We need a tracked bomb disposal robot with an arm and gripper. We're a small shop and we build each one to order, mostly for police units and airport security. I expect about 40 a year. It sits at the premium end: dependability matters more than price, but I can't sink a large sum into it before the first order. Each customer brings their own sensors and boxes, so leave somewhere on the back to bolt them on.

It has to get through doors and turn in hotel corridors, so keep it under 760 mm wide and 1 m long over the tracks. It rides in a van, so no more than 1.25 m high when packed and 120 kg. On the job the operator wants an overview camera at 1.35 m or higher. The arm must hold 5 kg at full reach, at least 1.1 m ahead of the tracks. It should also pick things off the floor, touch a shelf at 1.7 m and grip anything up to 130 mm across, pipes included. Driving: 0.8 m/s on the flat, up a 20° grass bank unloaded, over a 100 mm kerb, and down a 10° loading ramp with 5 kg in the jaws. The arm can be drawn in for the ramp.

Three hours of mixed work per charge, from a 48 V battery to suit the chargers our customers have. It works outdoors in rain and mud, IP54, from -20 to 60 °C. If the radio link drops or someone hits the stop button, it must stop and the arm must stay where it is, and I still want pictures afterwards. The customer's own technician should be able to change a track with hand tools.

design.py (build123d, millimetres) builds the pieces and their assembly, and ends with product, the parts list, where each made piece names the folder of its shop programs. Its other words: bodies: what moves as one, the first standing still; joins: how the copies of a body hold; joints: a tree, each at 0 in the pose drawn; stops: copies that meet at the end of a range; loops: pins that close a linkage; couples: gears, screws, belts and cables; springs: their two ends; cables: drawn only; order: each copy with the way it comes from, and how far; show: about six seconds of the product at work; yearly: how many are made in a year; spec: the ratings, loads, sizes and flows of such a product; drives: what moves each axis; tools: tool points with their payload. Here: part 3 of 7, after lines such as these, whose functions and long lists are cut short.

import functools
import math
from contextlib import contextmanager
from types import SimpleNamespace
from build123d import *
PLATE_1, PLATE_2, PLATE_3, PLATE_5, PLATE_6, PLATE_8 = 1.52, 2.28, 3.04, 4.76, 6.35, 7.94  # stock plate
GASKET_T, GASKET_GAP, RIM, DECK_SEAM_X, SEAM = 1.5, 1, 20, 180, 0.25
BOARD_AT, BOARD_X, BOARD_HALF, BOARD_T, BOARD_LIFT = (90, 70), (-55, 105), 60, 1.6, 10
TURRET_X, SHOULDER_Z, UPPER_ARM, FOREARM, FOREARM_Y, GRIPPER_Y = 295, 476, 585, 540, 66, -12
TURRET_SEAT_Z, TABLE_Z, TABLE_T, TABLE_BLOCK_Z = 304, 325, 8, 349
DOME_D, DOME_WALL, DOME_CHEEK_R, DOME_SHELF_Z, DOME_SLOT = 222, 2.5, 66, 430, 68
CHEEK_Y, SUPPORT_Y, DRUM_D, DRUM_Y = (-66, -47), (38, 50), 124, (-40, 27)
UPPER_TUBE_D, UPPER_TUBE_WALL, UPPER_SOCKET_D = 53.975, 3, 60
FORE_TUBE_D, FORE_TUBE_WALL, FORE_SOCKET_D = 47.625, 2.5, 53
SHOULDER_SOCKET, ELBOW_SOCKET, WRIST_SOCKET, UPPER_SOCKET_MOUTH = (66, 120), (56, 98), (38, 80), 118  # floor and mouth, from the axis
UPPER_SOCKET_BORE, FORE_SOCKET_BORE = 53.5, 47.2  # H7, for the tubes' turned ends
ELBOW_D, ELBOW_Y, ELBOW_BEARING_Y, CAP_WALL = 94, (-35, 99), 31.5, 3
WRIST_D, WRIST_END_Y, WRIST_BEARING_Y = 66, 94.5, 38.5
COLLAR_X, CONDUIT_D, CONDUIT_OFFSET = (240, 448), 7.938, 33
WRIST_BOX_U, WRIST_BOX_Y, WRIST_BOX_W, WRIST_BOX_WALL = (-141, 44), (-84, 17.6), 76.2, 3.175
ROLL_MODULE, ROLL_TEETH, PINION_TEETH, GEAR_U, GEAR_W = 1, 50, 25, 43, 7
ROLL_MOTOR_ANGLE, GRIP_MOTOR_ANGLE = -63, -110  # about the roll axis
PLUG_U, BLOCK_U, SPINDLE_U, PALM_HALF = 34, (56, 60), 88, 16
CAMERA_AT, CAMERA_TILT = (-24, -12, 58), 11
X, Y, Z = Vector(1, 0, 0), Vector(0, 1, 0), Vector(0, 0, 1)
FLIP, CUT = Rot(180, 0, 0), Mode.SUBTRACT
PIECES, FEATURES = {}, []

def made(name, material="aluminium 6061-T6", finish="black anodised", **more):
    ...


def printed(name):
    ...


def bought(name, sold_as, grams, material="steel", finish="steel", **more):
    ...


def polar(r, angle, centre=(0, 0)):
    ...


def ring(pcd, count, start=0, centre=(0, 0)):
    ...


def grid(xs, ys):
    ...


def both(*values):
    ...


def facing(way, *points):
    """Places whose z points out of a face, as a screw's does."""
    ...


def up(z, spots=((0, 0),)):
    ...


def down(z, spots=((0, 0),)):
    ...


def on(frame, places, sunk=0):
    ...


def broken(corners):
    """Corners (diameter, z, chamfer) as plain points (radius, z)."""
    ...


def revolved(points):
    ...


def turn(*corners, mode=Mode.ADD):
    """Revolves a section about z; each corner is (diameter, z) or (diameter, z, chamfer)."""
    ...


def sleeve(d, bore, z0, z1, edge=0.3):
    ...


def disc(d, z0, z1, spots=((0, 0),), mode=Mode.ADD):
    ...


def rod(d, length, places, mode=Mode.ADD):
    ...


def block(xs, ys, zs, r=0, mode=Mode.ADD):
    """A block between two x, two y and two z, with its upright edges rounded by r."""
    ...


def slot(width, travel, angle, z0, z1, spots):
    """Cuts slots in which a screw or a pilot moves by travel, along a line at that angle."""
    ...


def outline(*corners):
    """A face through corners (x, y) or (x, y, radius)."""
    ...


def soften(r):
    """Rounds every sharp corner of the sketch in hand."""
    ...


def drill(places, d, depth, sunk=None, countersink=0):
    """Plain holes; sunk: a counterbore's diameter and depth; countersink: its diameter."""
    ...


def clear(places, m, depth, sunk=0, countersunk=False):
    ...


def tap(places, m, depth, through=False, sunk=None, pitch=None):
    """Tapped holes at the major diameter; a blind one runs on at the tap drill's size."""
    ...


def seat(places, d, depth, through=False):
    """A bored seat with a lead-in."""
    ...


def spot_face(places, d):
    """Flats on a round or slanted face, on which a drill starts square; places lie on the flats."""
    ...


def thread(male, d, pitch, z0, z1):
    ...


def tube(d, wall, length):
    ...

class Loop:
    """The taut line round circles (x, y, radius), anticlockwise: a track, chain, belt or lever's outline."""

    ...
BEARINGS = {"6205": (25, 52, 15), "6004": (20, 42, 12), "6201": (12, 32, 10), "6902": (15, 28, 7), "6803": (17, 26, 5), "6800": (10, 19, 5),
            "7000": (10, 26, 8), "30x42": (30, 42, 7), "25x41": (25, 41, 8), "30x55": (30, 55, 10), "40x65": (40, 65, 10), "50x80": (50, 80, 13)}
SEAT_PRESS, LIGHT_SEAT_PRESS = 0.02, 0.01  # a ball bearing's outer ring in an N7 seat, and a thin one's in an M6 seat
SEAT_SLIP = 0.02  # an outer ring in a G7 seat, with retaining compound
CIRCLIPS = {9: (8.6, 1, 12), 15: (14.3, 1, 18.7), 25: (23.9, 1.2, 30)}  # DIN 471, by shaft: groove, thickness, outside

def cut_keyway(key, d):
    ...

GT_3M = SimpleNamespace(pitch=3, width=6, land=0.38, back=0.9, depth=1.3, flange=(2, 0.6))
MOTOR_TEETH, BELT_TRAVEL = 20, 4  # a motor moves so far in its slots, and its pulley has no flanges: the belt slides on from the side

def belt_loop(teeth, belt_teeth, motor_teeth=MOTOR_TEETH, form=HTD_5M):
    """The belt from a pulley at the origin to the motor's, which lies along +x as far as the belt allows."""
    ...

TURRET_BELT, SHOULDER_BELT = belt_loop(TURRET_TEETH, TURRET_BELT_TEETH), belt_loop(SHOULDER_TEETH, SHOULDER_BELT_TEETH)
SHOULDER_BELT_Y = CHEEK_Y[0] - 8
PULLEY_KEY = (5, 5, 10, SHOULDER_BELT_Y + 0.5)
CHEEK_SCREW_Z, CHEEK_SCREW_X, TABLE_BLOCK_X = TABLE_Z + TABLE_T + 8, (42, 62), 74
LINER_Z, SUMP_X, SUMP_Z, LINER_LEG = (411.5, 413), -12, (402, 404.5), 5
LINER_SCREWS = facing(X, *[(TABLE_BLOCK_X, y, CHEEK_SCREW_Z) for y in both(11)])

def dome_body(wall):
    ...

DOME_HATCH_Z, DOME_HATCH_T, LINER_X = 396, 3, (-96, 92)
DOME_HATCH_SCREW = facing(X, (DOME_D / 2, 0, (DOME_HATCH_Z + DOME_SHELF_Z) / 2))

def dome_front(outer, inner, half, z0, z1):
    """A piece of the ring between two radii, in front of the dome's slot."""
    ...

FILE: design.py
@printed("Dome liner")
def make_dome_liner():
    """A gutter under the dome's slot: it keeps fingers from the belt, and leads rain through its sump to the turntable's front rim."""
    half, r, top = DOME_SLOT / 2 + 0.5, DRUM_D / 2 + 1, SHOULDER_Z + DOME_CHEEK_R
    with BuildPart() as part:
        block(LINER_X, both(half + DOME_WALL), (LINER_Z[1] + 1, top))
        add(dome_body(DOME_WALL + 1), mode=Mode.INTERSECT)
        block(LINER_X, both(half + DOME_WALL), (LINER_Z[0], LINER_Z[1] + 2))
        block((SUMP_X - 1.5, LINER_X[1]), both(half + DOME_WALL), (SUMP_Z[0], LINER_Z[0]))
        block(both(DOME_D), both(half), (LINER_Z[1], top), mode=CUT)
        block((SUMP_X, DOME_D), both(half), (SUMP_Z[1], top), mode=CUT)
        rod(2 * r, DOME_D, facing(Y, (0, -DOME_D / 2, SHOULDER_Z)), CUT)
        block((-r, DOME_D), both(DOME_D), (SHOULDER_Z, top), mode=CUT)
        block((0, DOME_D), both(DOME_D), (DOME_SHELF_Z + 15, top), mode=CUT)
        block((TABLE_BLOCK_X, TABLE_BLOCK_X + LINER_LEG), both(20), (CHEEK_SCREW_Z - 7, SUMP_Z[0]))
        clear(on(Pos(), LINER_SCREWS, -LINER_LEG), 4, LINER_LEG)
        add(dome_front(DOME_D / 2 - DOME_HATCH_T, TABLE_BLOCK_X, 6, SUMP_Z[0], DOME_SHELF_Z - 6))  # carries the hatch
        drill(DOME_HATCH_SCREW, 2.3, 12)
    return part.part


# ---------------------------------------------------------------- strain wave joints
# z runs from the motor toward the gear, and is 0 at the near face of the crossed roller bearing.

def gear_set(size, ratio, torque, od, w, pcd, m, length, pitch_d, boss, bore, boss_pcd, boss_n, boss_m, hub, hub_d, shaft, grams):
    """A cup component set, by its catalogue sizes."""
    name = f"strain wave reducer size {size}, {ratio} to 1, {torque} N m, high-torque cup set with pin holes, its input hub bored to order"
    return SimpleNamespace(**locals(), cup=length - hub - w, floor=0.084 * pitch_d, boss_screws=ring(boss_pcd, boss_n, 180 / boss_n), boss_pins=ring(boss_pcd, boss_n // 2))


SHOULDER_GEAR = gear_set(32, 160, 178, 110, 14, 100, 5, 44, 81.28, 52, 26, 40, 8, 6, 6.2, 31.4, 14, (445, 178, 267))
ELBOW_GEAR = gear_set(25, 160, 87, 85, 10, 75, 4, 37, 63.5, 40, 20, 30, 8, 5, 5.2, 25.1, 15, (210, 84, 126))
WRIST_GEAR = gear_set(17, 100, 31, 60, 6.5, 54, 3, 32.5, 43.18, 27.2, 12.7, 19, 6, 4, 4.6, 18.8, 9, (75, 30, 45))
NOSE_SHORT, NIP = 1.5, 0.2  # a nose ends so far inside its bearing; a clamp stands so far off its housing, and bears on the ring alone
GENERATOR_BACK, GENERATOR_DISH, SHAFT_BACK, FLAT = 1, 4.2, 1.5, 0.5  # the generator's face, its dish and the shaft's end behind the gear's far face
RIM_RELIEF = (3, 9, 0.7)  # a cover's groove for the cup's open rim: over and under the pitch diameter, deep


def joint_sizes(gear, bearing, spacer, spline_screws, **more):
    """spacer: thickness and bore; pin: diameter and length; screws: lengths through cup and circular spline; cover: diameter and thickness."""
    nose, seat_d, width = BEARINGS[bearing]
    spline = width + spacer[0] + gear.cup
    return SimpleNamespace(**locals(), **more, nose_end=width - NOSE_SHORT, cup_z=width + spacer[0], far=spline + gear.w, cover_z=spline + gear.w + more["cover"][1])


def motor_joint(gear, bearing, spacer, spline_screws, motor, wall, brake, **more):
    """motor: diameter, stack, end winding, air gap's diameter, bore; brake: diameter, length, bolt circle, screw;
    way: wire tube, its wall, the shaft's bore; reader: radius of the encoder's head and of its lead; shield_screws: size, length, bolt circle."""
    stack = -wall - 0.5 - motor[2]
    shield = stack - motor[1] - motor[2] - 3
    return joint_sizes(gear, bearing, spacer, spline_screws, motor=motor, wall=-wall, stack=stack, shield=shield, brake=brake, brake_z=shield - SHIELD_T, **more)


SHIELD_T, SHIM_ROOM, END_FLOAT, READER_W, READER_H, READER_L, READER_LEAD = 6, 1, 0.05, 8, 3.5, 16, 2
SHOULDER = joint_sizes(SHOULDER_GEAR, "50x80", (4, 21), ring(100, 12, 15), pin=(4, 20), screws=(25, 25), cover=(110, PLATE_1))
ELBOW = motor_joint(ELBOW_GEAR, "40x65", (3, 17.6), ring(75, 12, 15)[1:-1], (70, 10, 5, 51, 40), 14, (56, 11, 49, 3), pin=(3, 16), screws=(20, 20), cover=(84.6, PLATE_3), d=ELBOW_D, neck=84, rear_bore=84,
                    shaft_bearing="6803", way=(11.112, 0.9, 12), reader=(37.5, 38), shield_screws=(3, 12, 77), lead=3.5, end=ELBOW_Y[0] + CAP_WALL - ELBOW_BEARING_Y)
WRIST = motor_joint(WRIST_GEAR, "30x55", (3, 10.5), ring(54, 6, 30), (50, 8, 4, 35, 26), 13, (44, 9, 37, 3), pin=(3, 14), screws=(16, 16), cover=(64, PLATE_3), d=WRIST_D, neck=62, rear_bore=60,
                    shaft_bearing="6800", way=(6.35, 0.5, 7), reader=(26.5, 27.5), shield_screws=(2.5, 10, 55), lead=2.8, end=WRIST_BEARING_Y - WRIST_END_Y)
LOCK_L, RING_T, WALL_FRONT, SKIRT_Z, SEAM_Z = 6, 1.2, -8, -0.5, 0.75


def circular_spline(g):
    with BuildPart() as part:
        sleeve(g.od, g.pitch_d + 0.1, 0, g.w, 0.5)
        clear(up(g.w, ring(g.pcd, 12, 15 if g.size > 17 else 0)), g.m, g.w)
    return part.part


def flexspline(j):
    g = j.gear
    d, t = 0.993 * g.pitch_d, 0.012 * g.pitch_d
    with BuildPart() as part:
        turn((g.bore, 0), (g.boss, 0), (g.boss, t / 2), (d, t / 2, 3 * t), (d, g.cup + g.w), (d - 2 * t, g.cup + g.w), (d - 2 * t, 1.5 * t, 2.5 * t), (g.boss, 1.5 * t), (g.boss, g.floor), (g.bore, g.floor))
        clear(up(g.floor, g.boss_screws), g.boss_m, g.floor)
        drill(up(g.floor, g.boss_pins), j.pin[0], g.floor)
    return part.part


def shaft_flat(d, depth, z0, z1, mode):
    """What a flat takes off the +x side of a shaft, or leaves in a hub on it."""
    half = math.sqrt(depth * (d - depth)) + 0.1
    FEATURES.append({"kind": "flat", "top": d / 2, "floor": d / 2 - depth, "along": (z0, z1), "half": half})
    block((d / 2 - depth + 0.02 * (mode == Mode.ADD), d / 2 + 0.2), both(half), (z0, z1), mode=mode)


def wave_generator(g, keyway_w=0):
    d, balls, face, dish = 0.967 * g.pitch_d, 0.82 * g.pitch_d, g.w - GENERATOR_BACK, g.w - GENERATOR_DISH
    with BuildPart() as part:
        turn((g.shaft, -g.hub, 0.3), (g.hub_d, -g.hub, 0.5), (g.hub_d, 0), (d, 0, 0.5), (d, face), (balls + 3, face), (balls + 3, g.w / 2), (balls - 3, g.w / 2), (balls - 3, face),
             (g.shaft + 12, face), (g.shaft + 12, dish), (g.shaft, dish))
        if keyway_w:
            block((0, g.shaft / 2 + 2.3), both(keyway_w / 2), (-g.hub, g.w), mode=CUT)
        else:
            shaft_flat(g.shaft, FLAT, -g.hub, dish, Mode.ADD)
    return part.part


def cup_spacer(j):
    """Clamps the bearing's inner ring; one spigot centres it in that ring, and the other centres the cup."""
    g, (t, bore), low = j.gear, j.spacer, NIP - NOSE_SHORT
    with BuildPart() as part:
        turn((bore, low), (j.nose - 0.01, low, 0.3), (j.nose - 0.01, 0), (j.nose + 6, 0, 0.3), (j.nose + 6, t, 0.3), (g.bore - 0.01, t), (g.bore - 0.01, t + 2.5, 0.3), (bore, t + 2.5))
        clear(down(low, g.boss_screws), g.boss_m, t - low)
        drill(down(low, g.boss_pins), j.pin[0], t - low)
    return part.part


def nose_holes(j, z):
    """Threads and pin holes for the cup, in a nose that ends at z."""
    tap(up(z, j.gear.boss_screws), j.gear.boss_m, 2.4 * j.gear.boss_m)
    drill(up(z, j.gear.boss_pins), j.pin[0], j.pin[1] - j.gear.floor - j.spacer[0])


def gear_cover(j, hollow=True):
    """Shuts the grease in, clear of the cup's flexing rim; on a hollow joint it carries the wire tube's far end and the slip ring."""
    (d, t), rim, (over, under, deep) = j.cover, round(j.gear.pitch_d), RIM_RELIEF
    with BuildPart() as part:
        disc(d, 0, t)
        with BuildSketch():
            Circle((rim + over) / 2)
            Circle((rim - under) / 2, mode=CUT)
        extrude(amount=deep, mode=CUT)
        drill(up(t, j.spline_screws), j.gear.m + 0.2, t)
        if hollow:
            drill(up(t), round(j.way[0] + 0.2, 1), t)
            tap(on(SLIP_TURN, up(t, SLIP_EARS)), 3, t, through=True)
    return part.part


SLIP_D, SLIP_T, SLIP_STUB, SLIP_EAR_T, SLIP_EARS, SLIP_TURN = 36, 11, 12, 3.2, ring(52, 2), Rot(0, 0, 60)
SLIP_RING = f"flat slip ring {SLIP_D} x {SLIP_T}, 60 V, gold contacts, 2 ways of 5 A, 5 of 2 A for 12 V, CAN and RUN, one for video, leads with keyed plugs, its rubber drive stub sized to order"


@bought("Joint slip ring", SLIP_RING, 14, "PBT-GF30", "black plastic")
def make_joint_slip_ring():
    with BuildPart() as part:
        extrude(Loop(*[(*ear, 4) for ear in SLIP_EARS]).face(), SLIP_EAR_T)
        disc(SLIP_D, 0, SLIP_T)
        turn((0, 0), (16.1, 0), (16.1, 1.9), (26.2, 1.9), (26.2, 7.1), (0, 7.1), mode=CUT)
        clear(up(SLIP_EAR_T, SLIP_EARS), 3, SLIP_EAR_T)
    return part.part


def slip_ring_rotor(bore):
    """Its stub is pushed into a bore on the joint's axis, and is drawn as it sits."""
    with BuildPart() as part:
        turn((0, -SLIP_STUB), (bore, -SLIP_STUB, 0.5), (bore, -3), (5, -3), (5, 0.5), (16, 0.5), (16, 2), (26, 2), (26, 7), (0, 7))
    return part.part


def stator(j):
    d, stack, winding, gap, _ = j.motor
    with BuildPart() as part:
        turn((gap, 0), (gap + 1, 0), (gap + 1, winding, 1), (d - 4, winding, 1), (d - 4, 0), (d, 0), (d, -stack), (d - 4, -stack), (d - 4, -stack - winding - 2.5), (gap + 1, -stack - winding - 2.5), (gap + 1, -stack), (gap, -stack))
    return part.part


def rotor(j):
    with BuildPart() as part:
        sleeve(j.motor[3] - 1.2, j.motor[4], -j.motor[1], 0)
    return part.part


def shaft_flats(j):
    """From and to: for the brake disc, and for the wave generator."""
    return (j.brake_z - j.brake[1] + 2.5, j.brake_z), (j.spline - j.gear.hub, j.far - SHAFT_BACK)


def motor_shaft(j):
    (bore, _, w), g, ((end, _), (hub, tip)) = BEARINGS[j.shaft_bearing], j.gear, shaft_flats(j)
    slip, seat_d, back, rear = g.shaft - 0.03, j.motor[4] - 0.05, j.stack - j.motor[1], j.shield + SHIM_ROOM
    groove, clip_z = CIRCLIPS[g.shaft][0], j.far - GENERATOR_DISH
    with BuildPart() as part:
        turn((j.way[2], end), (slip, end, 0.3), (slip, rear - w), (bore, rear - w, 0.2), (bore, rear), (bore + 2.5, rear), (bore + 2.5, back), (seat_d, back, 0.5), (seat_d, j.stack),
             (seat_d + 3, j.stack), (seat_d + 3, j.stack + 1.5), (bore + 2.5, j.stack + 1.5), (bore + 2.5, j.wall), (bore, j.wall), (bore, j.wall + w + 1), (bore - 0.1, j.wall + w + 1.3), (bore - 0.1, hub),
             (slip, hub), (slip, clip_z), (groove, clip_z), (groove, clip_z + 1.1), (slip, clip_z + 1.1), (slip, tip, 0.2), (j.way[2], tip))
        for zs in shaft_flats(j):
            shaft_flat(g.shaft, FLAT, *zs, CUT)
    return part.part


def shield_screws(j):
    return [polar(j.shield_screws[2] / 2, angle) for angle in (50, 140, 270)]  # uneven, so that the lead holes line up


def motor_lead_r(j):
    return j.brake[0] / 2 + j.lead / 2 + 0.9


def end_shield(j):
    """Through a shim and the rear bearing, its shoulder takes the wave generator's push; the housing's shoulder behind the front bearing takes its pull."""
    d, w = BEARINGS[j.shaft_bearing][1] + 0.02, BEARINGS[j.shaft_bearing][2]
    with BuildPart() as part:
        turn((d - 4.5, j.brake_z), (j.rear_bore - 0.08, j.brake_z, 0.3), (j.rear_bore - 0.08, j.shield, 0.5), (d, j.shield, 0.3), (d, j.shield - w), (d - 4.5, j.shield - w))
        tap(down(j.brake_z, ring(j.brake[2], 3, 60)), j.brake[3], SHIELD_T, through=True)
        clear(down(j.brake_z, shield_screws(j)), j.shield_screws[0], SHIELD_T)
        drill(down(j.brake_z, [(0.5 - j.reader[1], 0)]), READER_LEAD + 2, SHIELD_T)  # the encoder's lead
        drill(down(j.brake_z, [(0, motor_lead_r(j))]), j.lead + 1.2, SHIELD_T)  # the motor's lead
    return part.part


def brake_body(j):
    d, length, pcd, m = j.brake
    with BuildPart() as part:
        turn((j.way[0] + 0.05, -length), (d, -length, 0.5), (d, 0), (pcd - 6, 0), (pcd - 6, -3), (j.gear.shaft + 6, -3), (j.gear.shaft + 6, 2 - length), (j.way[0] + 0.05, 2 - length))
        clear(down(-length, ring(pcd, 3, 60)), m, length)
    return part.part


def brake_disc(j):
    with BuildPart() as part:
        turn((j.gear.shaft, 2.5 - j.brake[1]), (j.gear.shaft + 5, 2.5 - j.brake[1]), (j.gear.shaft + 5, -2.9), (j.brake[2] - 7, -2.9), (j.brake[2] - 7, -0.4), (j.gear.shaft, -0.4))
        shaft_flat(j.gear.shaft, FLAT, 2.5 - j.brake[1], -0.4, Mode.ADD)
    return part.part


def wire_tube(j):
    (d, wall, _), length = j.way, math.floor(j.cover_z - j.brake_z + j.brake[1])
    with BuildPart() as part:
        tube(d, wall, length)
        drill(up(length) + down(0), round(d - 2 * wall - 0.03, 1), 1, countersink=d - 0.8 * wall)  # no edge for the cable to chafe on
    return part.part


def lock_thread(j, male):
    return thread(male, j.seat_d + 2, 1, -LOCK_L, -2 - 2 * NIP * male)


def lock_ring(j):
    with BuildPart() as part:
        turn((j.seat_d - 9, -LOCK_L, 0.3), (j.seat_d + 2, -LOCK_L, 0.5), (j.seat_d + 2, -2 - 2 * NIP), (j.seat_d - 0.2, -2 - 2 * NIP), (j.seat_d - 0.2, 0, 0.3), (j.seat_d - 9, 0, 0.3))
        drill(down(-LOCK_L, ring(j.seat_d - 4.5, 2)), 2, LOCK_L)  # for a pin spanner
    return part.part


def neck_corners(j):
    """The gear housing's near end, from the bearing's shoulder out to the drum."""
    return [(j.seat_d, j.width), (j.seat_d, 0), (j.seat_d + 0.9, 0), (j.seat_d + 0.9, -2), (j.seat_d + 2, -2), (j.seat_d + 2, -LOCK_L), (j.neck, -LOCK_L, 0.5), (j.neck, SEAM_Z), (j.d, SEAM_Z, 0.3)]


def reader_face(j, width):
    half = math.degrees(READER_L / 2 / j.reader[0])
    with BuildSketch(mode=Mode.PRIVATE) as arc:
        SlotArc(CenterArc((0, 0), j.reader[0], 180 - half, 2 * half), width)
    return arc.face()

def motor_room(j):
    """Recess for the encoder ring, pocket and way for its reader, and the holes for cup and end shield."""
    add(revolved([(j.nose / 2 + 3, WALL_FRONT), (j.neck / 2 + 0.3, WALL_FRONT), (j.neck / 2 + 0.3, 1), (j.nose / 2 + 3, 1)]), mode=CUT)
    extrude(Pos(0, 0, WALL_FRONT) * reader_face(j, READER_W + 0.2), READER_H, dir=-Z, mode=CUT)
    drill(down(j.shield, [(-j.reader[1], 0)]), READER_LEAD + 1, WALL_FRONT - READER_H - j.shield)
    tap(down(j.shield, shield_screws(j)), j.shield_screws[0], j.shield_screws[1] - SHIELD_T + 1)
    nose_holes(j, j.nose_end)


def encoder_ring(j):
    with BuildPart() as part:
        disc(j.neck - 1, -RING_T, 0)
        disc(j.neck - 12, -RING_T, 0, mode=CUT)
    return part.part


def encoder_reader(j):
    with BuildPart() as part:
        extrude(reader_face(j, READER_W), READER_H, dir=-Z)
    return part.part


# ---------------------------------------------------------------- shoulder; z is the robot's y, and y points down

SHOULDER_MOTOR_ANGLE = 115
SHOULDER_MOTOR_AT, CHEEK_FOOT = polar(SHOULDER_BELT.circles[1][0], SHOULDER_MOTOR_ANGLE), SHOULDER_Z - TABLE_Z - TABLE_T
SHOULDER_MOTOR_SCREWS, MOTOR_SCREW_SUNK = ring(70, 4, 45, SHOULDER_MOTOR_AT), 7
RETAINER_SCREWS, TRUNNION_SCREWS, SUPPORT_END = ring(94, 8, 22.5), ring(DRUM_D - 7, 8, 22.5), SUPPORT_Y[1] + 6
# The tubes slide into their sockets on a film of non-setting sealant, and a row of screws clamps each end: the arm comes apart cold, at its drivers and plugs.
TUBE_SCREW_PITCH, TUBE_SCREW_HOLE, TUBE_PLAY, UPPER_ROW, FORE_ROW = 11, 4.3, 0.04, 4, 2


def tube_screws(mouth, count):
    """How far from the joint's axis the screws through a tube's socket stand."""
    return [mouth - 9 - k * TUBE_SCREW_PITCH for k in range(count)]


@made("Drive cheek", "aluminium 7075-T6")
def make_drive_cheek():
    j, (outer, inner), nose_end = SHOULDER, CHEEK_Y, DRUM_Y[0] + SHOULDER.nose_end
    _, d, w = BEARINGS["6902"]
    with BuildPart() as part:
        extrude(Pos(0, 0, outer) * outline((-79, CHEEK_FOOT, 2), (74, CHEEK_FOOT, 2), (74, CHEEK_FOOT - 22, 20), (34, -40, 38), (-34, -40, 38), (-79, 58, 20)), inner - outer)
        extrude(Pos(0, 0, outer) * outline((2, 116, 8), (52, 116, 8), (30, 50, 8), (2, 50, 8)), inner - outer, mode=CUT)
        disc(j.nose + 6, inner, DRUM_Y[0])
        add(revolved(broken([(0, DRUM_Y[0]), (j.nose, DRUM_Y[0]), (j.nose, nose_end), (0, nose_end)])))
        disc(d - 4, outer, nose_end, mode=CUT)
        slot(50.4, BELT_TRAVEL, SHOULDER_MOTOR_ANGLE, outer, inner, [SHOULDER_MOTOR_AT])
        slot(6.2, BELT_TRAVEL, SHOULDER_MOTOR_ANGLE, outer, inner, SHOULDER_MOTOR_SCREWS)
        slot(10.6, BELT_TRAVEL, SHOULDER_MOTOR_ANGLE, outer, outer + MOTOR_SCREW_SUNK, SHOULDER_MOTOR_SCREWS)
        seat(up(nose_end) + down(outer), d - SEAT_PRESS, w)
        nose_holes(j, nose_end)
        clear(down(outer, grid(both(*CHEEK_SCREW_X), [SHOULDER_Z - CHEEK_SCREW_Z])), 8, inner - outer)
    return part.part


ENCODER_SCREWS = grid(both(8), [-30])


@made("Support cheek")
def make_support_cheek():
    _, d, w = BEARINGS["30x42"]
    with BuildPart() as part:
        extrude(Pos(0, 0, SUPPORT_Y[0]) * outline((22, CHEEK_FOOT, 2), (74, CHEEK_FOOT, 2), (74, CHEEK_FOOT - 22, 20), (24, -38, 24), (-45, -38, 30)), SUPPORT_Y[1] - SUPPORT_Y[0])
        disc(d - 4, *SUPPORT_Y, mode=CUT)
        seat(down(SUPPORT_Y[0]), d + SEAT_SLIP, w + 0.5)  # slides over the bearing without force; retaining compound keeps the ring from creeping
        clear(down(SUPPORT_Y[0], grid(CHEEK_SCREW_X, [SHOULDER_Z - CHEEK_SCREW_Z])), 8, SUPPORT_Y[1] - SUPPORT_Y[0])
        tap(down(SUPPORT_Y[0], ENCODER_SCREWS + SLIP_EARS), 3, SUPPORT_Y[1] - SUPPORT_Y[0], through=True)
    return part.part


SHOULDER_WAY_Y, TRUNNION_BORE, SHOULDER_SLIP_Y = 19.5, 22, SUPPORT_Y[1] + BOARD_LIFT


@made("Shoulder drum")
def make_shoulder_drum():
    j, (near, far), (floor, mouth), half = SHOULDER, DRUM_Y, SHOULDER_SOCKET, DOME_SLOT / 2 - 3
    with BuildPart() as part:
        disc(DRUM_D, near + NIP, -half)
        with BuildSketch(Plane.XY.offset(-half)):
            add(Loop((0, 0, DRUM_D / 2), *[(DRUM_D / 2 + 0.6, y, 0.4) for y in both(half + 1)]).face())
        extrude(amount=2 * half)
        rod(UPPER_SOCKET_D, mouth - DRUM_D / 2, facing(X, (DRUM_D / 2, 0, 0)))
        disc(70, near, far, mode=CUT)
        disc(86, near + j.width + 3, far, mode=CUT)
        seat(down(near + NIP), j.seat_d, j.width - NIP)
        disc(j.gear.od + 1, near + j.far, half, mode=CUT)
        disc(j.gear.od, near + j.spline, half, mode=CUT)
        seat(facing(X, (mouth, 0, 0)), UPPER_SOCKET_BORE, mouth - floor)
        tap(up(near + j.spline, j.spline_screws), 5, 12)
        tap(down(near + NIP, RETAINER_SCREWS), 4, 10)
        tap(up(half, TRUNNION_SCREWS), 3, 8)
        drill(facing(X, (floor, 0, SHOULDER_WAY_Y)), 9, floor - 52)
        drill(facing(-Y, *[(x, -UPPER_SOCKET_D / 2, 0) for x in tube_screws(mouth, UPPER_ROW)]), TUBE_SCREW_HOLE, 4)
    return part.part


@made("Bearing retainer")
def make_bearing_retainer():
    with BuildPart() as part:
        sleeve(106, 70, -4, 0)
        clear(down(-4, RETAINER_SCREWS), 4, 4, countersunk=True)
    return part.part


@made("Shoulder trunnion")
def make_shoulder_trunnion():
    face, pilot = DOME_SLOT / 2 - 3, SHOULDER.gear.od + 0.95
    with BuildPart() as part:
        turn((TRUNNION_BORE, face - 2, 1), (pilot, face - 2, 0.5), (pilot, face), (DRUM_D, face), (DRUM_D, face + 3, 0.5), (33.5, face + 3), (33.5, SUPPORT_Y[0]), (30.02, SUPPORT_Y[0]), (30.02, SUPPORT_END, 0.5), (TRUNNION_BORE, SUPPORT_END, 1))
        clear(up(face + 3, TRUNNION_SCREWS), 3, 3)
    return part.part


GENERATOR_KEY = (*PULLEY_KEY[:3], DRUM_Y[0] + SHOULDER.spline + 1.5)
SHOULDER_BEARING_Y = (CHEEK_Y[0], DRUM_Y[0] + SHOULDER.nose_end - BEARINGS["6902"][2])


@made("Shoulder spacer", "stainless steel 303", "stainless steel")
def make_shoulder_spacer():  # between the inner rings of the shaft's bearings
    with BuildPart() as part:
        sleeve(18.5, 15.2, SHOULDER_BEARING_Y[0] + BEARINGS["6902"][2], SHOULDER_BEARING_Y[1])
    return part.part


@made("Generator washer", "stainless steel 304", "stainless steel")
def make_generator_washer():  # keeps the wave generator on its shaft
    with BuildPart() as part:
        disc(22, 0, PLATE_3)
        clear(up(PLATE_3), 4, PLATE_3, countersunk=True)
    return part.part


@made("Shoulder shaft", "steel C45", "blackened steel")
def make_shoulder_shaft():
    j, near = SHOULDER, DRUM_Y[0]
    end, hub, tip = SHOULDER_BELT_Y - 5.8, near + j.spline - j.gear.hub, near + j.far - GENERATOR_DISH - NIP
    with BuildPart() as part:
        turn((0, end), (15, end, 0.5), (15, near + j.nose_end), (18.5, near + j.nose_end), (18.5, hub), (j.gear.shaft - 0.02, hub), (j.gear.shaft - 0.02, tip, 0.5), (0, tip))
        tap(down(end), 6, 12)
        tap(up(tip), 4, 10)
        cut_keyway(PULLEY_KEY, 15)
        cut_keyway(GENERATOR_KEY, j.gear.shaft)
    return part.part


SHOULDER_ENCODER = "magnetic encoder ring and reader 44, bore 30, absolute 18 bit"


@bought("Shoulder encoder ring", SHOULDER_ENCODER, 25, finish="black paint")
def make_shoulder_encoder_ring():
    with BuildPart() as part:
        sleeve(44, 30.08, SUPPORT_Y[1] + 1, SUPPORT_END)
    return part.part


@bought("Shoulder encoder reader", SHOULDER_ENCODER, 8, "zinc", "zinc")
def make_shoulder_encoder_reader():
    with BuildPart() as part:
        block(both(12), (-35, -22.3), (SUPPORT_Y[1], SUPPORT_END), 1)
        clear(up(SUPPORT_END, ENCODER_SCREWS), 3, 6)
    return part.part


UPPER_TUBE_X = (SHOULDER_SOCKET[0], UPPER_ARM - ELBOW_SOCKET[0])
UPPER_TUBE_SCREWS = tube_screws(SHOULDER_SOCKET[1], UPPER_ROW) + [UPPER_ARM - x for x in tube_screws(UPPER_SOCKET_MOUTH, UPPER_ROW)]
UPPER_BAR_X = [sum(row) / UPPER_ROW for row in (UPPER_TUBE_SCREWS[:UPPER_ROW], UPPER_TUBE_SCREWS[UPPER_ROW:])]


def arm_tube(d, wall, length, bore, depths):
    """A tube whose ends are turned for sockets of that bore and these depths."""
    spigot, turned, lead_in = bore - TUBE_PLAY, [depth + 1 for depth in depths], 0.6
    tube(d, wall, length)
    FEATURES.append({"kind": "spigots", "d": spigot, "lengths": turned, "chamfer": lead_in})
    for end, reach in zip(up(0) + down(length), turned):
        add(end * revolved(broken([(spigot - 2 * lead_in, 0), (d + 1, 0), (d + 1, reach), (spigot, reach), (spigot, lead_in)])), mode=CUT)


@made("Upper arm tube")
def make_upper_arm_tube():
    with BuildPart() as part:
        arm_tube(UPPER_TUBE_D, UPPER_TUBE_WALL, UPPER_TUBE_X[1] - UPPER_TUBE_X[0], UPPER_SOCKET_BORE, (SHOULDER_SOCKET[1] - SHOULDER_SOCKET[0], UPPER_SOCKET_MOUTH - ELBOW_SOCKET[0]))
        drill(facing(Y, *[(0, UPPER_TUBE_D / 2, x - UPPER_TUBE_X[0]) for x in UPPER_TUBE_SCREWS]), TUBE_SCREW_HOLE, UPPER_TUBE_WALL + 0.5)
    return part.part


NUT_BAR_W, NUT_BAR_T, NUT_BAR_R = 10, 6, FORE_TUBE_D / 2 - FORE_TUBE_WALL


def nut_bar(count):
    """Half-oval bar, bonded inside a tube; its crown lies at y = 0."""
    with BuildPart() as part:
        with BuildSketch():
            with Locations((0, -NUT_BAR_R)):
                Circle(NUT_BAR_R)
            Rectangle(NUT_BAR_W, 2 * NUT_BAR_T, mode=Mode.INTERSECT)
        extrude(amount=count * TUBE_SCREW_PITCH / 2, both=True)
        tap(facing(-Y, *[(0, -NUT_BAR_T, (k - (count - 1) / 2) * TUBE_SCREW_PITCH) for k in range(count)]), 4, NUT_BAR_T, through=True)
    return part.part


@made("Upper arm nut bar", finish="aluminium")
def make_upper_arm_nut_bar():
    return nut_bar(UPPER_ROW)


@made("Forearm nut bar", finish="aluminium")
def make_forearm_nut_bar():
    return nut_bar(FORE_ROW)


# ---------------------------------------------------------------- elbow

CAP_THREAD, CAP_THREAD_L = 87, 6
ELBOW_FAR_END = ELBOW_Y[1] - CAP_WALL - ELBOW_BEARING_Y
UPPER_SADDLE, FORE_SADDLE = grid([0], both(17)) + grid([14], both(11)), grid([-4], both(16.5)) + grid([-14.5], both(8.5))  # along the axis, across
UPPER_WAY, FORE_WAY, WAY_D, DRIVER_SCREWS = -19, 16, 11, grid([-8.5], both(13))
SADDLE_SPOT_D = 6.35  # spot faces at the threads under the sockets


def saddle_holes(screws, way, middle, side, inside):
    """Threads for a tube socket, and the cable's way, in the drum's wall on that side."""
    r = ELBOW_D / 2
    for along, across in screws:
        flat = round(math.sqrt(r ** 2 - (abs(across) + SADDLE_SPOT_D / 2) ** 2) - 0.1, 1)
        mouth = facing(X * side, (side * flat, across, middle + along))
        spot_face(mouth, SADDLE_SPOT_D)
        tap(mouth, 5, flat - math.sqrt(inside ** 2 - (abs(across) + 2.5) ** 2), through=True)
    drill(facing(X * side, (side * r, 0, middle + way)), WAY_D, 6)


@made("Elbow motor housing", threads=[thread(False, CAP_THREAD, 1, ELBOW.end, ELBOW.end + CAP_THREAD_L)])
def make_elbow_motor_housing():
    j = ELBOW
    d, w = BEARINGS[j.shaft_bearing][1] - LIGHT_SEAT_PRESS, BEARINGS[j.shaft_bearing][2]
    run_out = j.end + CAP_THREAD_L
    with BuildPart() as part:
        turn((CAP_THREAD, j.end), (j.d, j.end, 0.3), (j.d, SKIRT_Z, 0.3), (j.nose + 6, SKIRT_Z), (j.nose + 6, 0), (j.nose, 0), (j.nose, j.nose_end, 0.5), (21, j.nose_end), (21, j.wall + w), (d, j.wall + w), (d, j.wall, 0.3),
             (j.motor[0] - 3.4, j.wall), (j.motor[0] - 3.4, j.stack), (j.motor[0] + 0.05, j.stack), (j.motor[0] + 0.05, j.shield, 0.5), (j.rear_bore, j.shield), (j.rear_bore, run_out + 2, 0.3),
             (CAP_THREAD - 1.1, run_out + 2), (CAP_THREAD - 1.1, run_out), (CAP_THREAD, run_out))
        motor_room(j)
        saddle_holes(UPPER_SADDLE, UPPER_WAY, -ELBOW_BEARING_Y, 1, j.motor[0] / 2 - 1.7)
    return part.part


@made("Elbow gear housing", threads=[lock_thread(ELBOW, False), thread(False, CAP_THREAD, 1, ELBOW_FAR_END, ELBOW_FAR_END - CAP_THREAD_L)])
def make_elbow_gear_housing():
    j, run_out = ELBOW, ELBOW_FAR_END - CAP_THREAD_L
    with BuildPart() as part:
        turn(*neck_corners(j), (j.d, ELBOW_FAR_END, 0.3), (CAP_THREAD, ELBOW_FAR_END), (CAP_THREAD, run_out), (CAP_THREAD - 1.1, run_out), (CAP_THREAD - 1.1, j.far + 0.5),
             (j.gear.od, j.far + 0.5, 0.3), (j.gear.od, j.spline), (68, j.spline), (68, j.width + 2.5), (57, j.width + 2.5), (57, j.width))
        tap(up(j.spline, j.spline_screws), 4, 10)
        saddle_holes(FORE_SADDLE, FORE_WAY, FOREARM_Y - ELBOW_BEARING_Y, 1, 34)
    return part.part


@made("Elbow cap", threads=[thread(True, CAP_THREAD, 1, -CAP_THREAD_L, -2)])
def make_elbow_cap():
    with BuildPart() as part:
        turn((0, 0), (79, 0), (79, -CAP_THREAD_L, 0.3), (CAP_THREAD, -CAP_THREAD_L, 0.6), (CAP_THREAD, -2), (CAP_THREAD - 1.6, -2), (CAP_THREAD - 1.6, 0), (ELBOW_D, 0), (ELBOW_D, CAP_WALL, 0.8), (0, CAP_WALL))
    return part.part


def saddle_socket(d, bore, mouth, screws, way, tube_screw_count, driver_screws=()):
    """z runs along the tube from the elbow's axis, x along that axis."""
    floor, r = ELBOW_SOCKET[0], ELBOW_D / 2
    foot = math.ceil(math.sqrt(r ** 2 - (d / 2 - 1.5) ** 2))
    with BuildPart() as part:
        turn((0, foot), (d, foot), (d, mouth, 0.8), (bore, mouth, 0.5), (bore, floor), (0, floor))
        rod(ELBOW_D, 2 * d, facing(X, (-d, 0, 0)), CUT)
        clear(up(floor, screws), 5, floor - foot, countersunk=True)
        drill(up(floor, [(way, 0)]), WAY_D, floor - r + 1)
        if driver_screws:
            tap(up(floor, driver_screws), 3, 6)
        drill(facing(-Y, *[(0, -d / 2, z) for z in tube_screws(mouth, tube_screw_count)]), TUBE_SCREW_HOLE, 4)
    return part.part


@made("Upper arm socket")
def make_upper_arm_socket():
    return saddle_socket(UPPER_SOCKET_D, UPPER_SOCKET_BORE, UPPER_SOCKET_MOUTH, UPPER_SADDLE, UPPER_WAY, UPPER_ROW, DRIVER_SCREWS)


@made("Forearm socket")
def make_forearm_socket():
    return saddle_socket(FORE_SOCKET_D, FORE_SOCKET_BORE, ELBOW_SOCKET[1], FORE_SADDLE, FORE_WAY, FORE_ROW)


DRIVER_H = 11


@bought("Joint driver", "miniature servo driver 48 V 10 A, 20 A peak, CAN, safe torque off and brake output, two encoder inputs", 22, "aluminium, FR4", "green")
def make_joint_driver():
    with BuildPart() as part:
        block((-11.5, 12), both(17), (0, DRIVER_H), 2)
        block((2, 9), both(13), (DRIVER_H, DRIVER_H + 5))  # keyed socket
        clear(up(DRIVER_H, DRIVER_SCREWS), 3, DRIVER_H)
    return part.part


FORE_TUBE_X = (ELBOW_SOCKET[0], FOREARM - WRIST_SOCKET[0])
FORE_TUBE_SCREWS = tube_screws(ELBOW_SOCKET[1], FORE_ROW) + [FOREARM - x for x in tube_screws(WRIST_SOCKET[1], FORE_ROW)]
FORE_LUG_X, PAD_H = (sum(FORE_TUBE_SCREWS[:2]) / 2, sum(FORE_TUBE_SCREWS[2:]) / 2), 5


@made("Forearm tube")
def make_forearm_tube():
    with BuildPart() as part:
        arm_tube(FORE_TUBE_D, FORE_TUBE_WALL, FORE_TUBE_X[1] - FORE_TUBE_X[0], FORE_SOCKET_BORE, [mouth - floor for floor, mouth in (ELBOW_SOCKET, WRIST_SOCKET)])
        drill(facing(-Y, *[(0, -FORE_TUBE_D / 2, x - FORE_TUBE_X[0]) for x in FORE_TUBE_SCREWS]), TUBE_SCREW_HOLE, FORE_TUBE_WALL + 0.5)
    return part.part


@made("Socket lug")
def make_socket_lug():
    r = FORE_SOCKET_D / 2
    with BuildPart() as part:
        block(both(7), (-r - PAD_H - 3, -r + 3), both(13), 2)
        disc(FORE_SOCKET_D, -13, 13, mode=CUT)
        clear(facing(-Y, *[(0, -r - PAD_H - 3, z) for z in both(TUBE_SCREW_PITCH / 2)]), 4, PAD_H + 4, sunk=3)
    return part.part


COLLAR_T, COLLAR_ANGLE, COLLAR_REACH = 10, 55, (CONDUIT_OFFSET + 11, 33)


@made("Forearm collar")
def make_forearm_collar():
    with BuildPart() as part:
        with BuildSketch():
            Circle(FORE_TUBE_D / 2 + 3.5)
            add(outline((-COLLAR_REACH[1], -7, 2), (COLLAR_REACH[0], -7, 2), (COLLAR_REACH[0], 7, 2), (-COLLAR_REACH[1], 7, 2)))
            soften(3.5)
        extrude(amount=COLLAR_T)
        seat(up(COLLAR_T), FORE_TUBE_D + 0.1, COLLAR_T, through=True)
        drill(up(COLLAR_T, [(CONDUIT_OFFSET, 0)]), 8.1, COLLAR_T, countersink=8.9)
        tap(facing(X, (COLLAR_REACH[0], 0, COLLAR_T / 2)), 4, 8, through=True)
        tap(facing(-X, (-COLLAR_REACH[1], 0, COLLAR_T / 2)), 4, 10, through=True)
    return part.part


@made("Forearm conduit")
def make_forearm_conduit():
    with BuildPart() as part:
        tube(CONDUIT_D, 1, FOREARM - WRIST_D / 2 - 4 - COLLAR_X[0])
    return part.part


# ---------------------------------------------------------------- the parts that the strain wave joints share, each in its joint's size

@bought("Shoulder circular spline", SHOULDER_GEAR.name, SHOULDER_GEAR.grams[0])
def make_shoulder_circular_spline():
    return circular_spline(SHOULDER_GEAR)


@bought("Shoulder flexspline", SHOULDER_GEAR.name, SHOULDER_GEAR.grams[1])
def make_shoulder_flexspline():
    return flexspline(SHOULDER)


@bought("Shoulder wave generator", SHOULDER_GEAR.name, SHOULDER_GEAR.grams[2])
def make_shoulder_wave_generator():
    return wave_generator(SHOULDER_GEAR, GENERATOR_KEY[0])


@made("Shoulder cup spacer", "stainless steel 303", "stainless steel")
def make_shoulder_cup_spacer():
    return cup_spacer(SHOULDER)


@made("Shoulder gear cover", "aluminium 5052-H32", "aluminium")
def make_shoulder_gear_cover():
    return gear_cover(SHOULDER, hollow=False)


@bought("Shoulder slip ring rotor", SLIP_RING, 8, "PBT-GF30, rubber", "black plastic")
def make_shoulder_slip_ring_rotor():
    return slip_ring_rotor(TRUNNION_BORE)


@bought("Elbow circular spline", ELBOW_GEAR.name, ELBOW_GEAR.grams[0])
def make_elbow_circular_spline():
    return circular_spline(ELBOW_GEAR)


@bought("Elbow flexspline", ELBOW_GEAR.name, ELBOW_GEAR.grams[1])
def make_elbow_flexspline():
    return flexspline(ELBOW)


@bought("Elbow wave generator", ELBOW_GEAR.name, ELBOW_GEAR.grams[2])
def make_elbow_wave_generator():
    return wave_generator(ELBOW_GEAR)


@made("Elbow cup spacer", "stainless steel 303", "stainless steel")
def make_elbow_cup_spacer():
    return cup_spacer(ELBOW)


@made("Elbow gear cover", "aluminium 5052-H32", "aluminium")
def make_elbow_gear_cover():
    return gear_cover(ELBOW)


@bought("Elbow slip ring rotor", SLIP_RING, 8, "PBT-GF30, rubber", "black plastic")
def make_elbow_slip_ring_rotor():
    return slip_ring_rotor(ELBOW.way[0] - 2 * ELBOW.way[1])


@bought("Wrist circular spline", WRIST_GEAR.name, WRIST_GEAR.grams[0])
def make_wrist_circular_spline():
    return circular_spline(WRIST_GEAR)


@bought("Wrist flexspline", WRIST_GEAR.name, WRIST_GEAR.grams[1])
def make_wrist_flexspline():
    return flexspline(WRIST)


@bought("Wrist wave generator", WRIST_GEAR.name, WRIST_GEAR.grams[2])
def make_wrist_wave_generator():
    return wave_generator(WRIST_GEAR)


@made("Wrist cup spacer", "stainless steel 303", "stainless steel")
def make_wrist_cup_spacer():
    return cup_spacer(WRIST)


@made("Wrist gear cover", "aluminium 5052-H32", "aluminium")
def make_wrist_gear_cover():
    return gear_cover(WRIST)


@bought("Wrist slip ring rotor", SLIP_RING, 8, "PBT-GF30, rubber", "black plastic")
def make_wrist_slip_ring_rotor():
    return slip_ring_rotor(WRIST.way[0] - 2 * WRIST.way[1])


ELBOW_MOTOR = "frameless torque motor 70 x 10, bore 40, 0.75 N m, 48 V, Hall sensors"
ELBOW_BRAKE = "slim spring-applied brake 1 N m, 24 V 6 W, 56 x 11"


@bought("Elbow stator", ELBOW_MOTOR, 195, "silicon steel, copper", "copper")
def make_elbow_stator():
    return stator(ELBOW)


@bought("Elbow rotor", ELBOW_MOTOR, 72, "steel, magnets", "nickel")
def make_elbow_rotor():
    return rotor(ELBOW)


@bought("Elbow brake", ELBOW_BRAKE, 130, finish="zinc steel")
def make_elbow_brake():
    return brake_body(ELBOW)


@bought("Elbow brake disc", ELBOW_BRAKE, 20, finish="black paint")
def make_elbow_brake_disc():
    return brake_disc(ELBOW)


@bought("Elbow encoder ring", f"magnetic encoder ring {ELBOW.neck - 1} mm, absolute", 12, finish="black paint")
def make_elbow_encoder_ring():
    return encoder_ring(ELBOW)


@bought("Elbow encoder reader", f"read head for an absolute magnetic ring, curved, {READER_L + READER_W} x {READER_W} x {READER_H}, 5 V", 2, "FR4, epoxy", "black plastic")
def make_elbow_encoder_reader():
    return encoder_reader(ELBOW)


@made("Elbow motor shaft", "stainless steel 303", "stainless steel")
def make_elbow_motor_shaft():
    return motor_shaft(ELBOW)


@made("Elbow end shield", finish="aluminium")
def make_elbow_end_shield():
    return end_shield(ELBOW)


@made("Elbow wire tube", "stainless steel 304", "stainless steel")
def make_elbow_wire_tube():
    return wire_tube(ELBOW)


@made("Elbow lock ring", finish="aluminium", threads=[lock_thread(ELBOW, True)])
def make_elbow_lock_ring():
    return lock_ring(ELBOW)


WRIST_MOTOR = "frameless torque motor 50 x 8, bore 26, 0.25 N m, 48 V, Hall sensors"
WRIST_BRAKE = "slim spring-applied brake 0.4 N m, 24 V 4 W, 44 x 9"


@bought("Wrist stator", WRIST_MOTOR, 80, "silicon steel, copper", "copper")
def make_wrist_stator():
    return stator(WRIST)


@bought("Wrist rotor", WRIST_MOTOR, 28, "steel, magnets", "nickel")
def make_wrist_rotor():
    return rotor(WRIST)


@bought("Wrist brake", WRIST_BRAKE, 70, finish="zinc steel")
def make_wrist_brake():
    return brake_body(WRIST)


@bought("Wrist brake disc", WRIST_BRAKE, 10, finish="black paint")
def make_wrist_brake_disc():
    return brake_disc(WRIST)


@bought("Wrist encoder ring", f"magnetic encoder ring {WRIST.neck - 1} mm, absolute", 7, finish="black paint")
def make_wrist_encoder_ring():
    return encoder_ring(WRIST)


@bought("Wrist encoder reader", f"read head for an absolute magnetic ring, curved, {READER_L + READER_W} x {READER_W} x {READER_H}, 5 V", 2, "FR4, epoxy", "black plastic")
def make_wrist_encoder_reader():
    return encoder_reader(WRIST)


@made("Wrist motor shaft", "stainless steel 303", "stainless steel")
def make_wrist_motor_shaft():
    return motor_shaft(WRIST)


@made("Wrist end shield", finish="aluminium")
def make_wrist_end_shield():
    return end_shield(WRIST)


@made("Wrist wire tube", "stainless steel 304", "stainless steel")
def make_wrist_wire_tube():
    return wire_tube(WRIST)


@made("Wrist lock ring", finish="aluminium", threads=[lock_thread(WRIST, True)])
def make_wrist_lock_ring():
    return lock_ring(WRIST)


# ---------------------------------------------------------------- wrist pitch

WRIST_SOCKET_Z, WRIST_LAND = WRIST_BEARING_Y - FOREARM_Y, WRIST_D / 2 + 1
WRIST_FLANGE_Z, WRIST_FLANGE_SCREWS, WRIST_WAY = WRIST_BEARING_Y - WRIST_BOX_Y[1], grid(both(30), both(30)), -17.5
RING_RELIEF = (15, 1)  # keeps the shoulder behind the front bearing off its inner ring: diameter, depth

WRIST_DRIVER = Plane(origin=(WRIST_SOCKET[0], 0, WRIST_SOCKET_Z), x_dir=Z, z_dir=X).location


@made("Wrist motor housing")
def make_wrist_motor_housing():
    j, (floor, mouth), half = WRIST, WRIST_SOCKET, FORE_SOCKET_D / 2 + 1
    d, w = BEARINGS[j.shaft_bearing][1] - LIGHT_SEAT_PRESS, BEARINGS[j.shaft_bearing][2]
    with BuildPart() as part:
        with BuildSketch(Plane.XY.offset(j.end)):
            Circle(j.d / 2)
            add(outline((12, -half - 3), (WRIST_LAND, -half), (WRIST_LAND, half), (12, half + 3)))
        extrude(amount=SKIRT_Z - j.end)
        disc(j.nose + 6, SKIRT_Z, 0)
        disc(j.nose, 0, j.nose_end)
        rod(FORE_SOCKET_D, mouth - WRIST_LAND, facing(X, (WRIST_LAND, 0, WRIST_SOCKET_Z)))
        seat(down(j.end), j.rear_bore, j.shield - j.end)
        seat(down(j.shield), j.motor[0] + 0.05, j.stack - j.shield)
        disc(j.motor[0] - 3.4, j.stack, j.wall, mode=CUT)
        seat(down(j.wall), d, w)
        drill(down(j.wall + w), 12, j.nose_end - j.wall - w, sunk=RING_RELIEF)
        motor_room(j)
        seat(facing(X, (mouth, 0, WRIST_SOCKET_Z)), FORE_SOCKET_BORE, mouth - floor)
        drill(facing(X, (floor, 0, WRIST_SOCKET_Z + WRIST_WAY)), WAY_D, floor - 28)
        tap(on(WRIST_DRIVER, up(0, DRIVER_SCREWS)), 3, 6)
        drill(facing(Y, *[(x, FORE_SOCKET_D / 2, WRIST_SOCKET_Z) for x in tube_screws(mouth, FORE_ROW)]), TUBE_SCREW_HOLE, 4)
    return part.part


@made("Wrist cap")
def make_wrist_cap():
    with BuildPart() as part:
        turn((0, 1), (55, 1), (55, -4), (WRIST.rear_bore + 0.07, -4, 0.5), (WRIST.rear_bore + 0.07, 0), (WRIST_D, 0, 0.8), (WRIST_D, 2.5, 0.6), (0, 2.5))  # a blade lifts it at the seam
    return part.part


@made("Wrist gear housing", threads=[lock_thread(WRIST, False)])
def make_wrist_gear_housing():
    j = WRIST
    with BuildPart() as part:
        turn(*neck_corners(j), (j.d, WRIST_FLANGE_Z - 7), (94, WRIST_FLANGE_Z - 7), (94, WRIST_FLANGE_Z), (j.d - 0.05, WRIST_FLANGE_Z), (j.d - 0.05, j.far, 0.5),
             (j.gear.od, j.far, 0.3), (j.gear.od, j.spline), (46.5, j.spline), (46.5, j.width))
        for side in (-1, 1):
            block(both(50), (side * WRIST_BOX_W / 2, side * 50), (0, j.far), mode=CUT)
        tap(up(j.spline, j.spline_screws), 3, 7.5)
        tap(up(WRIST_FLANGE_Z, WRIST_FLANGE_SCREWS), 4, 7, through=True)
    return part.part


# ---------------------------------------------------------------- wrist box; z runs toward the fingers from the pitch axis, y is the robot's

BOX_HALF, BOX_INNER_HALF = WRIST_BOX_W / 2, WRIST_BOX_W / 2 - WRIST_BOX_WALL
BOX_INNER_Y = (WRIST_BOX_Y[0] + WRIST_BOX_WALL, WRIST_BOX_Y[1] - WRIST_BOX_WALL)
PLUG_SCREW_U = (WRIST_BOX_U[0] + 5, WRIST_BOX_U[1] - 5)
LID_CORNERS = grid(both(BOX_HALF - 7.5), (WRIST_BOX_Y[0] + 17, WRIST_BOX_Y[1] - 7.5))
HAND_DRIVERS = [Plane(origin=(0, BOX_INNER_Y[1], u), x_dir=Z, z_dir=-Y).location for u in (-100, -62)]
POD_SPOTS, ACCESS_D = [(CAMERA_AT[1] + y, CAMERA_AT[0] + u) for y, u in ((-10, 12), (-10, -16), (10, -16))], 9
POD_SCREWS, POD_ACCESS = (facing(X, *[(x, y, u) for y, u in POD_SPOTS]) for x in (-BOX_INNER_HALF, BOX_HALF))
POD_WAY = facing(-X, (-BOX_HALF, CAMERA_AT[1], CAMERA_AT[0] - 11))
COVER_X, COVER_MIDDLE_U = BOX_HALF - 7.5, sum(WRIST_BOX_U) / 2
COVER_SPOTS, COVER_Y = grid(both(COVER_X), (*PLUG_SCREW_U, COVER_MIDDLE_U)), WRIST_BOX_Y[0] - GASKET_GAP - PLATE_2
SEAT_WALL, SEAT_R, PLUG_PLAY, TOP_FRAME_T, COVER_STOP_D = 2.6, 3.5, 0.05, 10, 5
COVER_MIDDLE_SCREWS = facing(-Y, *[(x, WRIST_BOX_Y[0], COVER_MIDDLE_U) for x in both(COVER_X)])


def plug_screws(u):
    """Screws through the box's front and back into a plug, and those of the side cover."""
    return [p for side in (-1, 1) for p in facing(X * side, *[(side * BOX_HALF, y, u) for y in ((-58, 0) if u < 0 else (-66, 9))])], facing(-Y, *[(x, WRIST_BOX_Y[0], u) for x in both(COVER_X)])


def box_section(wall, r):
    """The box's outline less a wall, with corners of radius r."""
    x, y0, y1 = BOX_HALF - wall, WRIST_BOX_Y[0] + wall, WRIST_BOX_Y[1] - wall
    return outline((-x, y0, r), (x, y0, r), (x, y1, r), (-x, y1, r))


def plug(u0, u1):
    extrude(Pos(0, 0, u0) * box_section(SEAT_WALL + PLUG_PLAY, SEAT_R + 0.5), u1 - u0, dir=Z)


def plug_seat(u, way, depth):
    """Milled into the raw bore at the end u, with a lead-in; way points into the box."""
    lead_in = 0.5
    FEATURES.append({"kind": "end seat", "way": way, "depth": depth, "wall": SEAT_WALL, "r": SEAT_R, "chamfer": lead_in})
    extrude(Pos(0, 0, u) * box_section(SEAT_WALL, SEAT_R), depth, dir=Z * way, mode=CUT)
    loft([Pos(0, 0, u) * box_section(SEAT_WALL - lead_in, SEAT_R + lead_in), Pos(0, 0, u + way * lead_in) * box_section(SEAT_WALL, SEAT_R)], ruled=True, mode=CUT)


def side_opening():  # under the cover
    edge = [(34, -128, 5.5), (34, COVER_MIDDLE_U - 14, 5.5), (25.5, COVER_MIDDLE_U - 5, 3), (25.5, COVER_MIDDLE_U + 5, 3), (34, COVER_MIDDLE_U + 14, 5.5), (34, PLUG_U, 5.5)]
    return outline(*edge, *[(-x, u, r) for x, u, r in edge[::-1]])


@made("Wrist box", "aluminium 6063-T6")
def make_wrist_box():
    with BuildPart() as part:
        block(both(BOX_HALF), WRIST_BOX_Y, WRIST_BOX_U)
        block(both(BOX_INNER_HALF), BOX_INNER_Y, WRIST_BOX_U, mode=CUT)
        plug_seat(WRIST_BOX_U[0], 1, TOP_FRAME_T)
        plug_seat(WRIST_BOX_U[1], -1, WRIST_BOX_U[1] - PLUG_U + 0.5)
        extrude(Plane.XZ.offset(-BOX_INNER_Y[0]) * side_opening(), WRIST_BOX_WALL, mode=CUT)
        tap(COVER_MIDDLE_SCREWS, 3, WRIST_BOX_WALL, through=True)
        seat(facing(Y, (0, WRIST_BOX_Y[1], 0)), WRIST_D, WRIST_BOX_WALL, through=True)
        clear(facing(Y, *[(x, WRIST_BOX_Y[1], u) for x, u in WRIST_FLANGE_SCREWS]), 4, WRIST_BOX_WALL)
        tap([p * FLIP for frame in HAND_DRIVERS for p in on(frame, up(0, DRIVER_SCREWS), WRIST_BOX_WALL)], 3, WRIST_BOX_WALL, through=True)
        for u in PLUG_SCREW_U:
            clear(sum(plug_screws(u), []), 3, WRIST_BOX_WALL)
        drill([p * FLIP for p in on(Pos(), POD_SCREWS, WRIST_BOX_WALL)], 4.5, WRIST_BOX_WALL)
        drill(POD_ACCESS, ACCESS_D, WRIST_BOX_WALL)  # for the driver on the camera pod's screws
        drill(POD_WAY, 7, WRIST_BOX_WALL)
    return part.part


def hole_plug(head, d=ACCESS_D, length=WRIST_BOX_WALL):
    with BuildPart() as part:
        turn((0, -length), (d, -length, 0.5), (d, 0), (d + 3, 0), (d + 3, head, 0.5), (0, head))
    return part.part


@bought("Blanking plug", f"sealing plug for a {ACCESS_D} mm hole", 0.4, "TPE", "black plastic")
def make_blanking_plug():
    return hole_plug(1)


@bought("Breather plug", f"push-in membrane vent for a {ACCESS_D} mm hole, IP67", 0.6, "TPE", "black plastic")
def make_breather_plug():  # lets the sealed box breathe and dry in any attitude
    return hole_plug(2.5)


@made("Wrist side cover")
def make_wrist_side_cover():
    with BuildPart() as part:
        block(both(BOX_HALF), WRIST_BOX_U, (0, PLATE_2), 1)
        clear(up(PLATE_2, COVER_SPOTS), 3, PLATE_2)
    return part.part


def gasket(face, screws):
    """Closed-cell EPDM; stops in its holes let the cover squeeze it by a third."""
    with BuildPart() as part:
        extrude(face, GASKET_T, dir=Z)
        drill(up(GASKET_T, screws), COVER_STOP_D + 0.3, GASKET_T)
    return part.part

@made("Wrist side gasket", "foam", "black rubber")
def make_wrist_side_gasket():
    top, bottom = WRIST_BOX_U
    return gasket(outline((-BOX_HALF, top, 1), (BOX_HALF, top, 1), (BOX_HALF, bottom, 1), (-BOX_HALF, bottom, 1)) - side_opening(), COVER_SPOTS)


def top_opening():
    y0, y1 = BOX_INNER_Y[0] + 8, BOX_INNER_Y[1] - 8
    return outline((-22, y0, 8), (22, y0, 8), (22, y1, 8), (-22, y1, 8))


@made("Wrist lid gasket", "foam", "black rubber")
def make_wrist_lid_gasket():  # covers the seam between box and top frame too
    return gasket(box_section(0, 1) - top_opening(), LID_CORNERS)


def tap_plug(u):
    tap(on(Pos(), sum(plug_screws(u), []), SEAT_WALL + PLUG_PLAY), 3, 7)


@made("Wrist top frame")
def make_wrist_top_frame():
    top = WRIST_BOX_U[0]
    with BuildPart() as part:
        plug(top, top + TOP_FRAME_T)
        extrude(Pos(0, 0, top) * top_opening(), TOP_FRAME_T, dir=Z, mode=CUT)
        tap(down(top, LID_CORNERS), 3, TOP_FRAME_T, through=True)
        tap_plug(PLUG_SCREW_U[0])
    return part.part


@made("Wrist lid")
def make_wrist_lid():
    with BuildPart() as part:
        block(both(BOX_HALF), (COVER_Y, WRIST_BOX_Y[1]), (-PLATE_2, 0), 1)
        clear(down(-PLATE_2, LID_CORNERS), 3, PLATE_2)
    return part.part


GRIP_TEETH, GRIP_MOTOR_TEETH, GRIP_BELT_TEETH, GRIP_TRAVEL = 44, 22, 64, 3
GRIP_BELT, PULLEY_HALF = belt_loop(GRIP_TEETH, GRIP_BELT_TEETH, GRIP_MOTOR_TEETH, GT_3M), GT_3M.width / 2 + 0.5 + GT_3M.flange[1]
ROLL_AT, ROLL_SEAT_U, BRIDGE_T, GRIP_BELT_U = [(0, GRIPPER_Y)], BLOCK_U[1] - BEARINGS["25x41"][2], PLATE_3, PLUG_U + 0.5 + PULLEY_HALF
ROLL_MOTOR_AT = polar(ROLL_MODULE * (ROLL_TEETH + PINION_TEETH) / 2, ROLL_MOTOR_ANGLE, ROLL_AT[0])
GRIP_MOTOR_AT = polar(GRIP_BELT.circles[1][0], GRIP_MOTOR_ANGLE, ROLL_AT[0])
ROLL_EARS, GRIP_EARS, MOTOR_SCREWS = [(12, 18.5), (5, -27.5)], [(-13.5, 24.5), (15.5, -19.5)], ring(26, 4, 45)  # from each motor's axis
ROLL_BOSS_D, ROLL_RETAINER_SCREWS, RETAINER_T, PINION_BUSH = 56, ring(48.5, 6), 3, (8, 10, 4)
GEAR_ROOM_U = GEAR_U + GEAR_W + 0.5


@made("Roll block", "aluminium 7075-T6")
def make_roll_block():
    (_, d, w), top = BEARINGS["25x41"], BLOCK_U[1] - NIP
    with BuildPart() as part:
        plug(PLUG_U, WRIST_BOX_U[1])
        block(both(BOX_HALF), (COVER_Y, WRIST_BOX_Y[1]), (WRIST_BOX_U[1], BLOCK_U[0]), 1)
        disc(ROLL_BOSS_D, BLOCK_U[0], top, ROLL_AT)
        disc(ROLL_MODULE * ROLL_TEETH + 4, PLUG_U, GEAR_ROOM_U, ROLL_AT, CUT)  # rooms for gears and belt
        block(both(14), (GRIPPER_Y, WRIST_BOX_Y[1]), (PLUG_U, WRIST_BOX_U[1]), mode=CUT)
        disc(ROLL_MODULE * PINION_TEETH + 5, PLUG_U, GEAR_ROOM_U, [ROLL_MOTOR_AT], CUT)
        belt_room = Loop((*ROLL_AT[0], 23.5), (*polar(GRIP_TRAVEL / 2, GRIP_MOTOR_ANGLE, GRIP_MOTOR_AT), 12.5))
        extrude(Pos(0, 0, PLUG_U) * belt_room.face(), WRIST_BOX_U[1] - PLUG_U, mode=CUT)
        disc(d - 4, PLUG_U, top, ROLL_AT, CUT)
        seat(up(top, ROLL_AT), d, w - NIP)
        seat(down(GEAR_ROOM_U, [ROLL_MOTOR_AT]), *PINION_BUSH[1:])
        tap(on(Pos(*ROLL_AT[0]), up(top, ROLL_RETAINER_SCREWS)), 3, top - GEAR_ROOM_U, through=True)
        tap(on(Pos(*ROLL_MOTOR_AT), down(PLUG_U, ROLL_EARS)), 4, 9)
        tap(on(Pos(*GRIP_MOTOR_AT), down(PLUG_U, GRIP_EARS)), 3, 8)
        tap_plug(PLUG_SCREW_U[1])
    return part.part


@made("Roll retainer")
def make_roll_retainer():
    with BuildPart() as part:
        sleeve(ROLL_BOSS_D, 35, 0, RETAINER_T)
        clear(up(RETAINER_T, ROLL_RETAINER_SCREWS), 3, RETAINER_T, countersunk=True)
    return part.part


def motor_bridge(*corners):
    extrude(outline(*[(x, y, 4) for x, y in corners]), BRIDGE_T)
    drill(up(BRIDGE_T), 16.2, BRIDGE_T)
    clear(up(BRIDGE_T, MOTOR_SCREWS), 3, BRIDGE_T, countersunk=True)


@made("Roll bridge", finish="aluminium")
def make_roll_bridge():
    with BuildPart() as part:
        motor_bridge((-14, 14), (-14, -14), (-1, -33), (11, -33), (17.5, -14), (17.5, 24), (7, 24))
        clear(up(BRIDGE_T, ROLL_EARS), 4, BRIDGE_T)
    return part.part
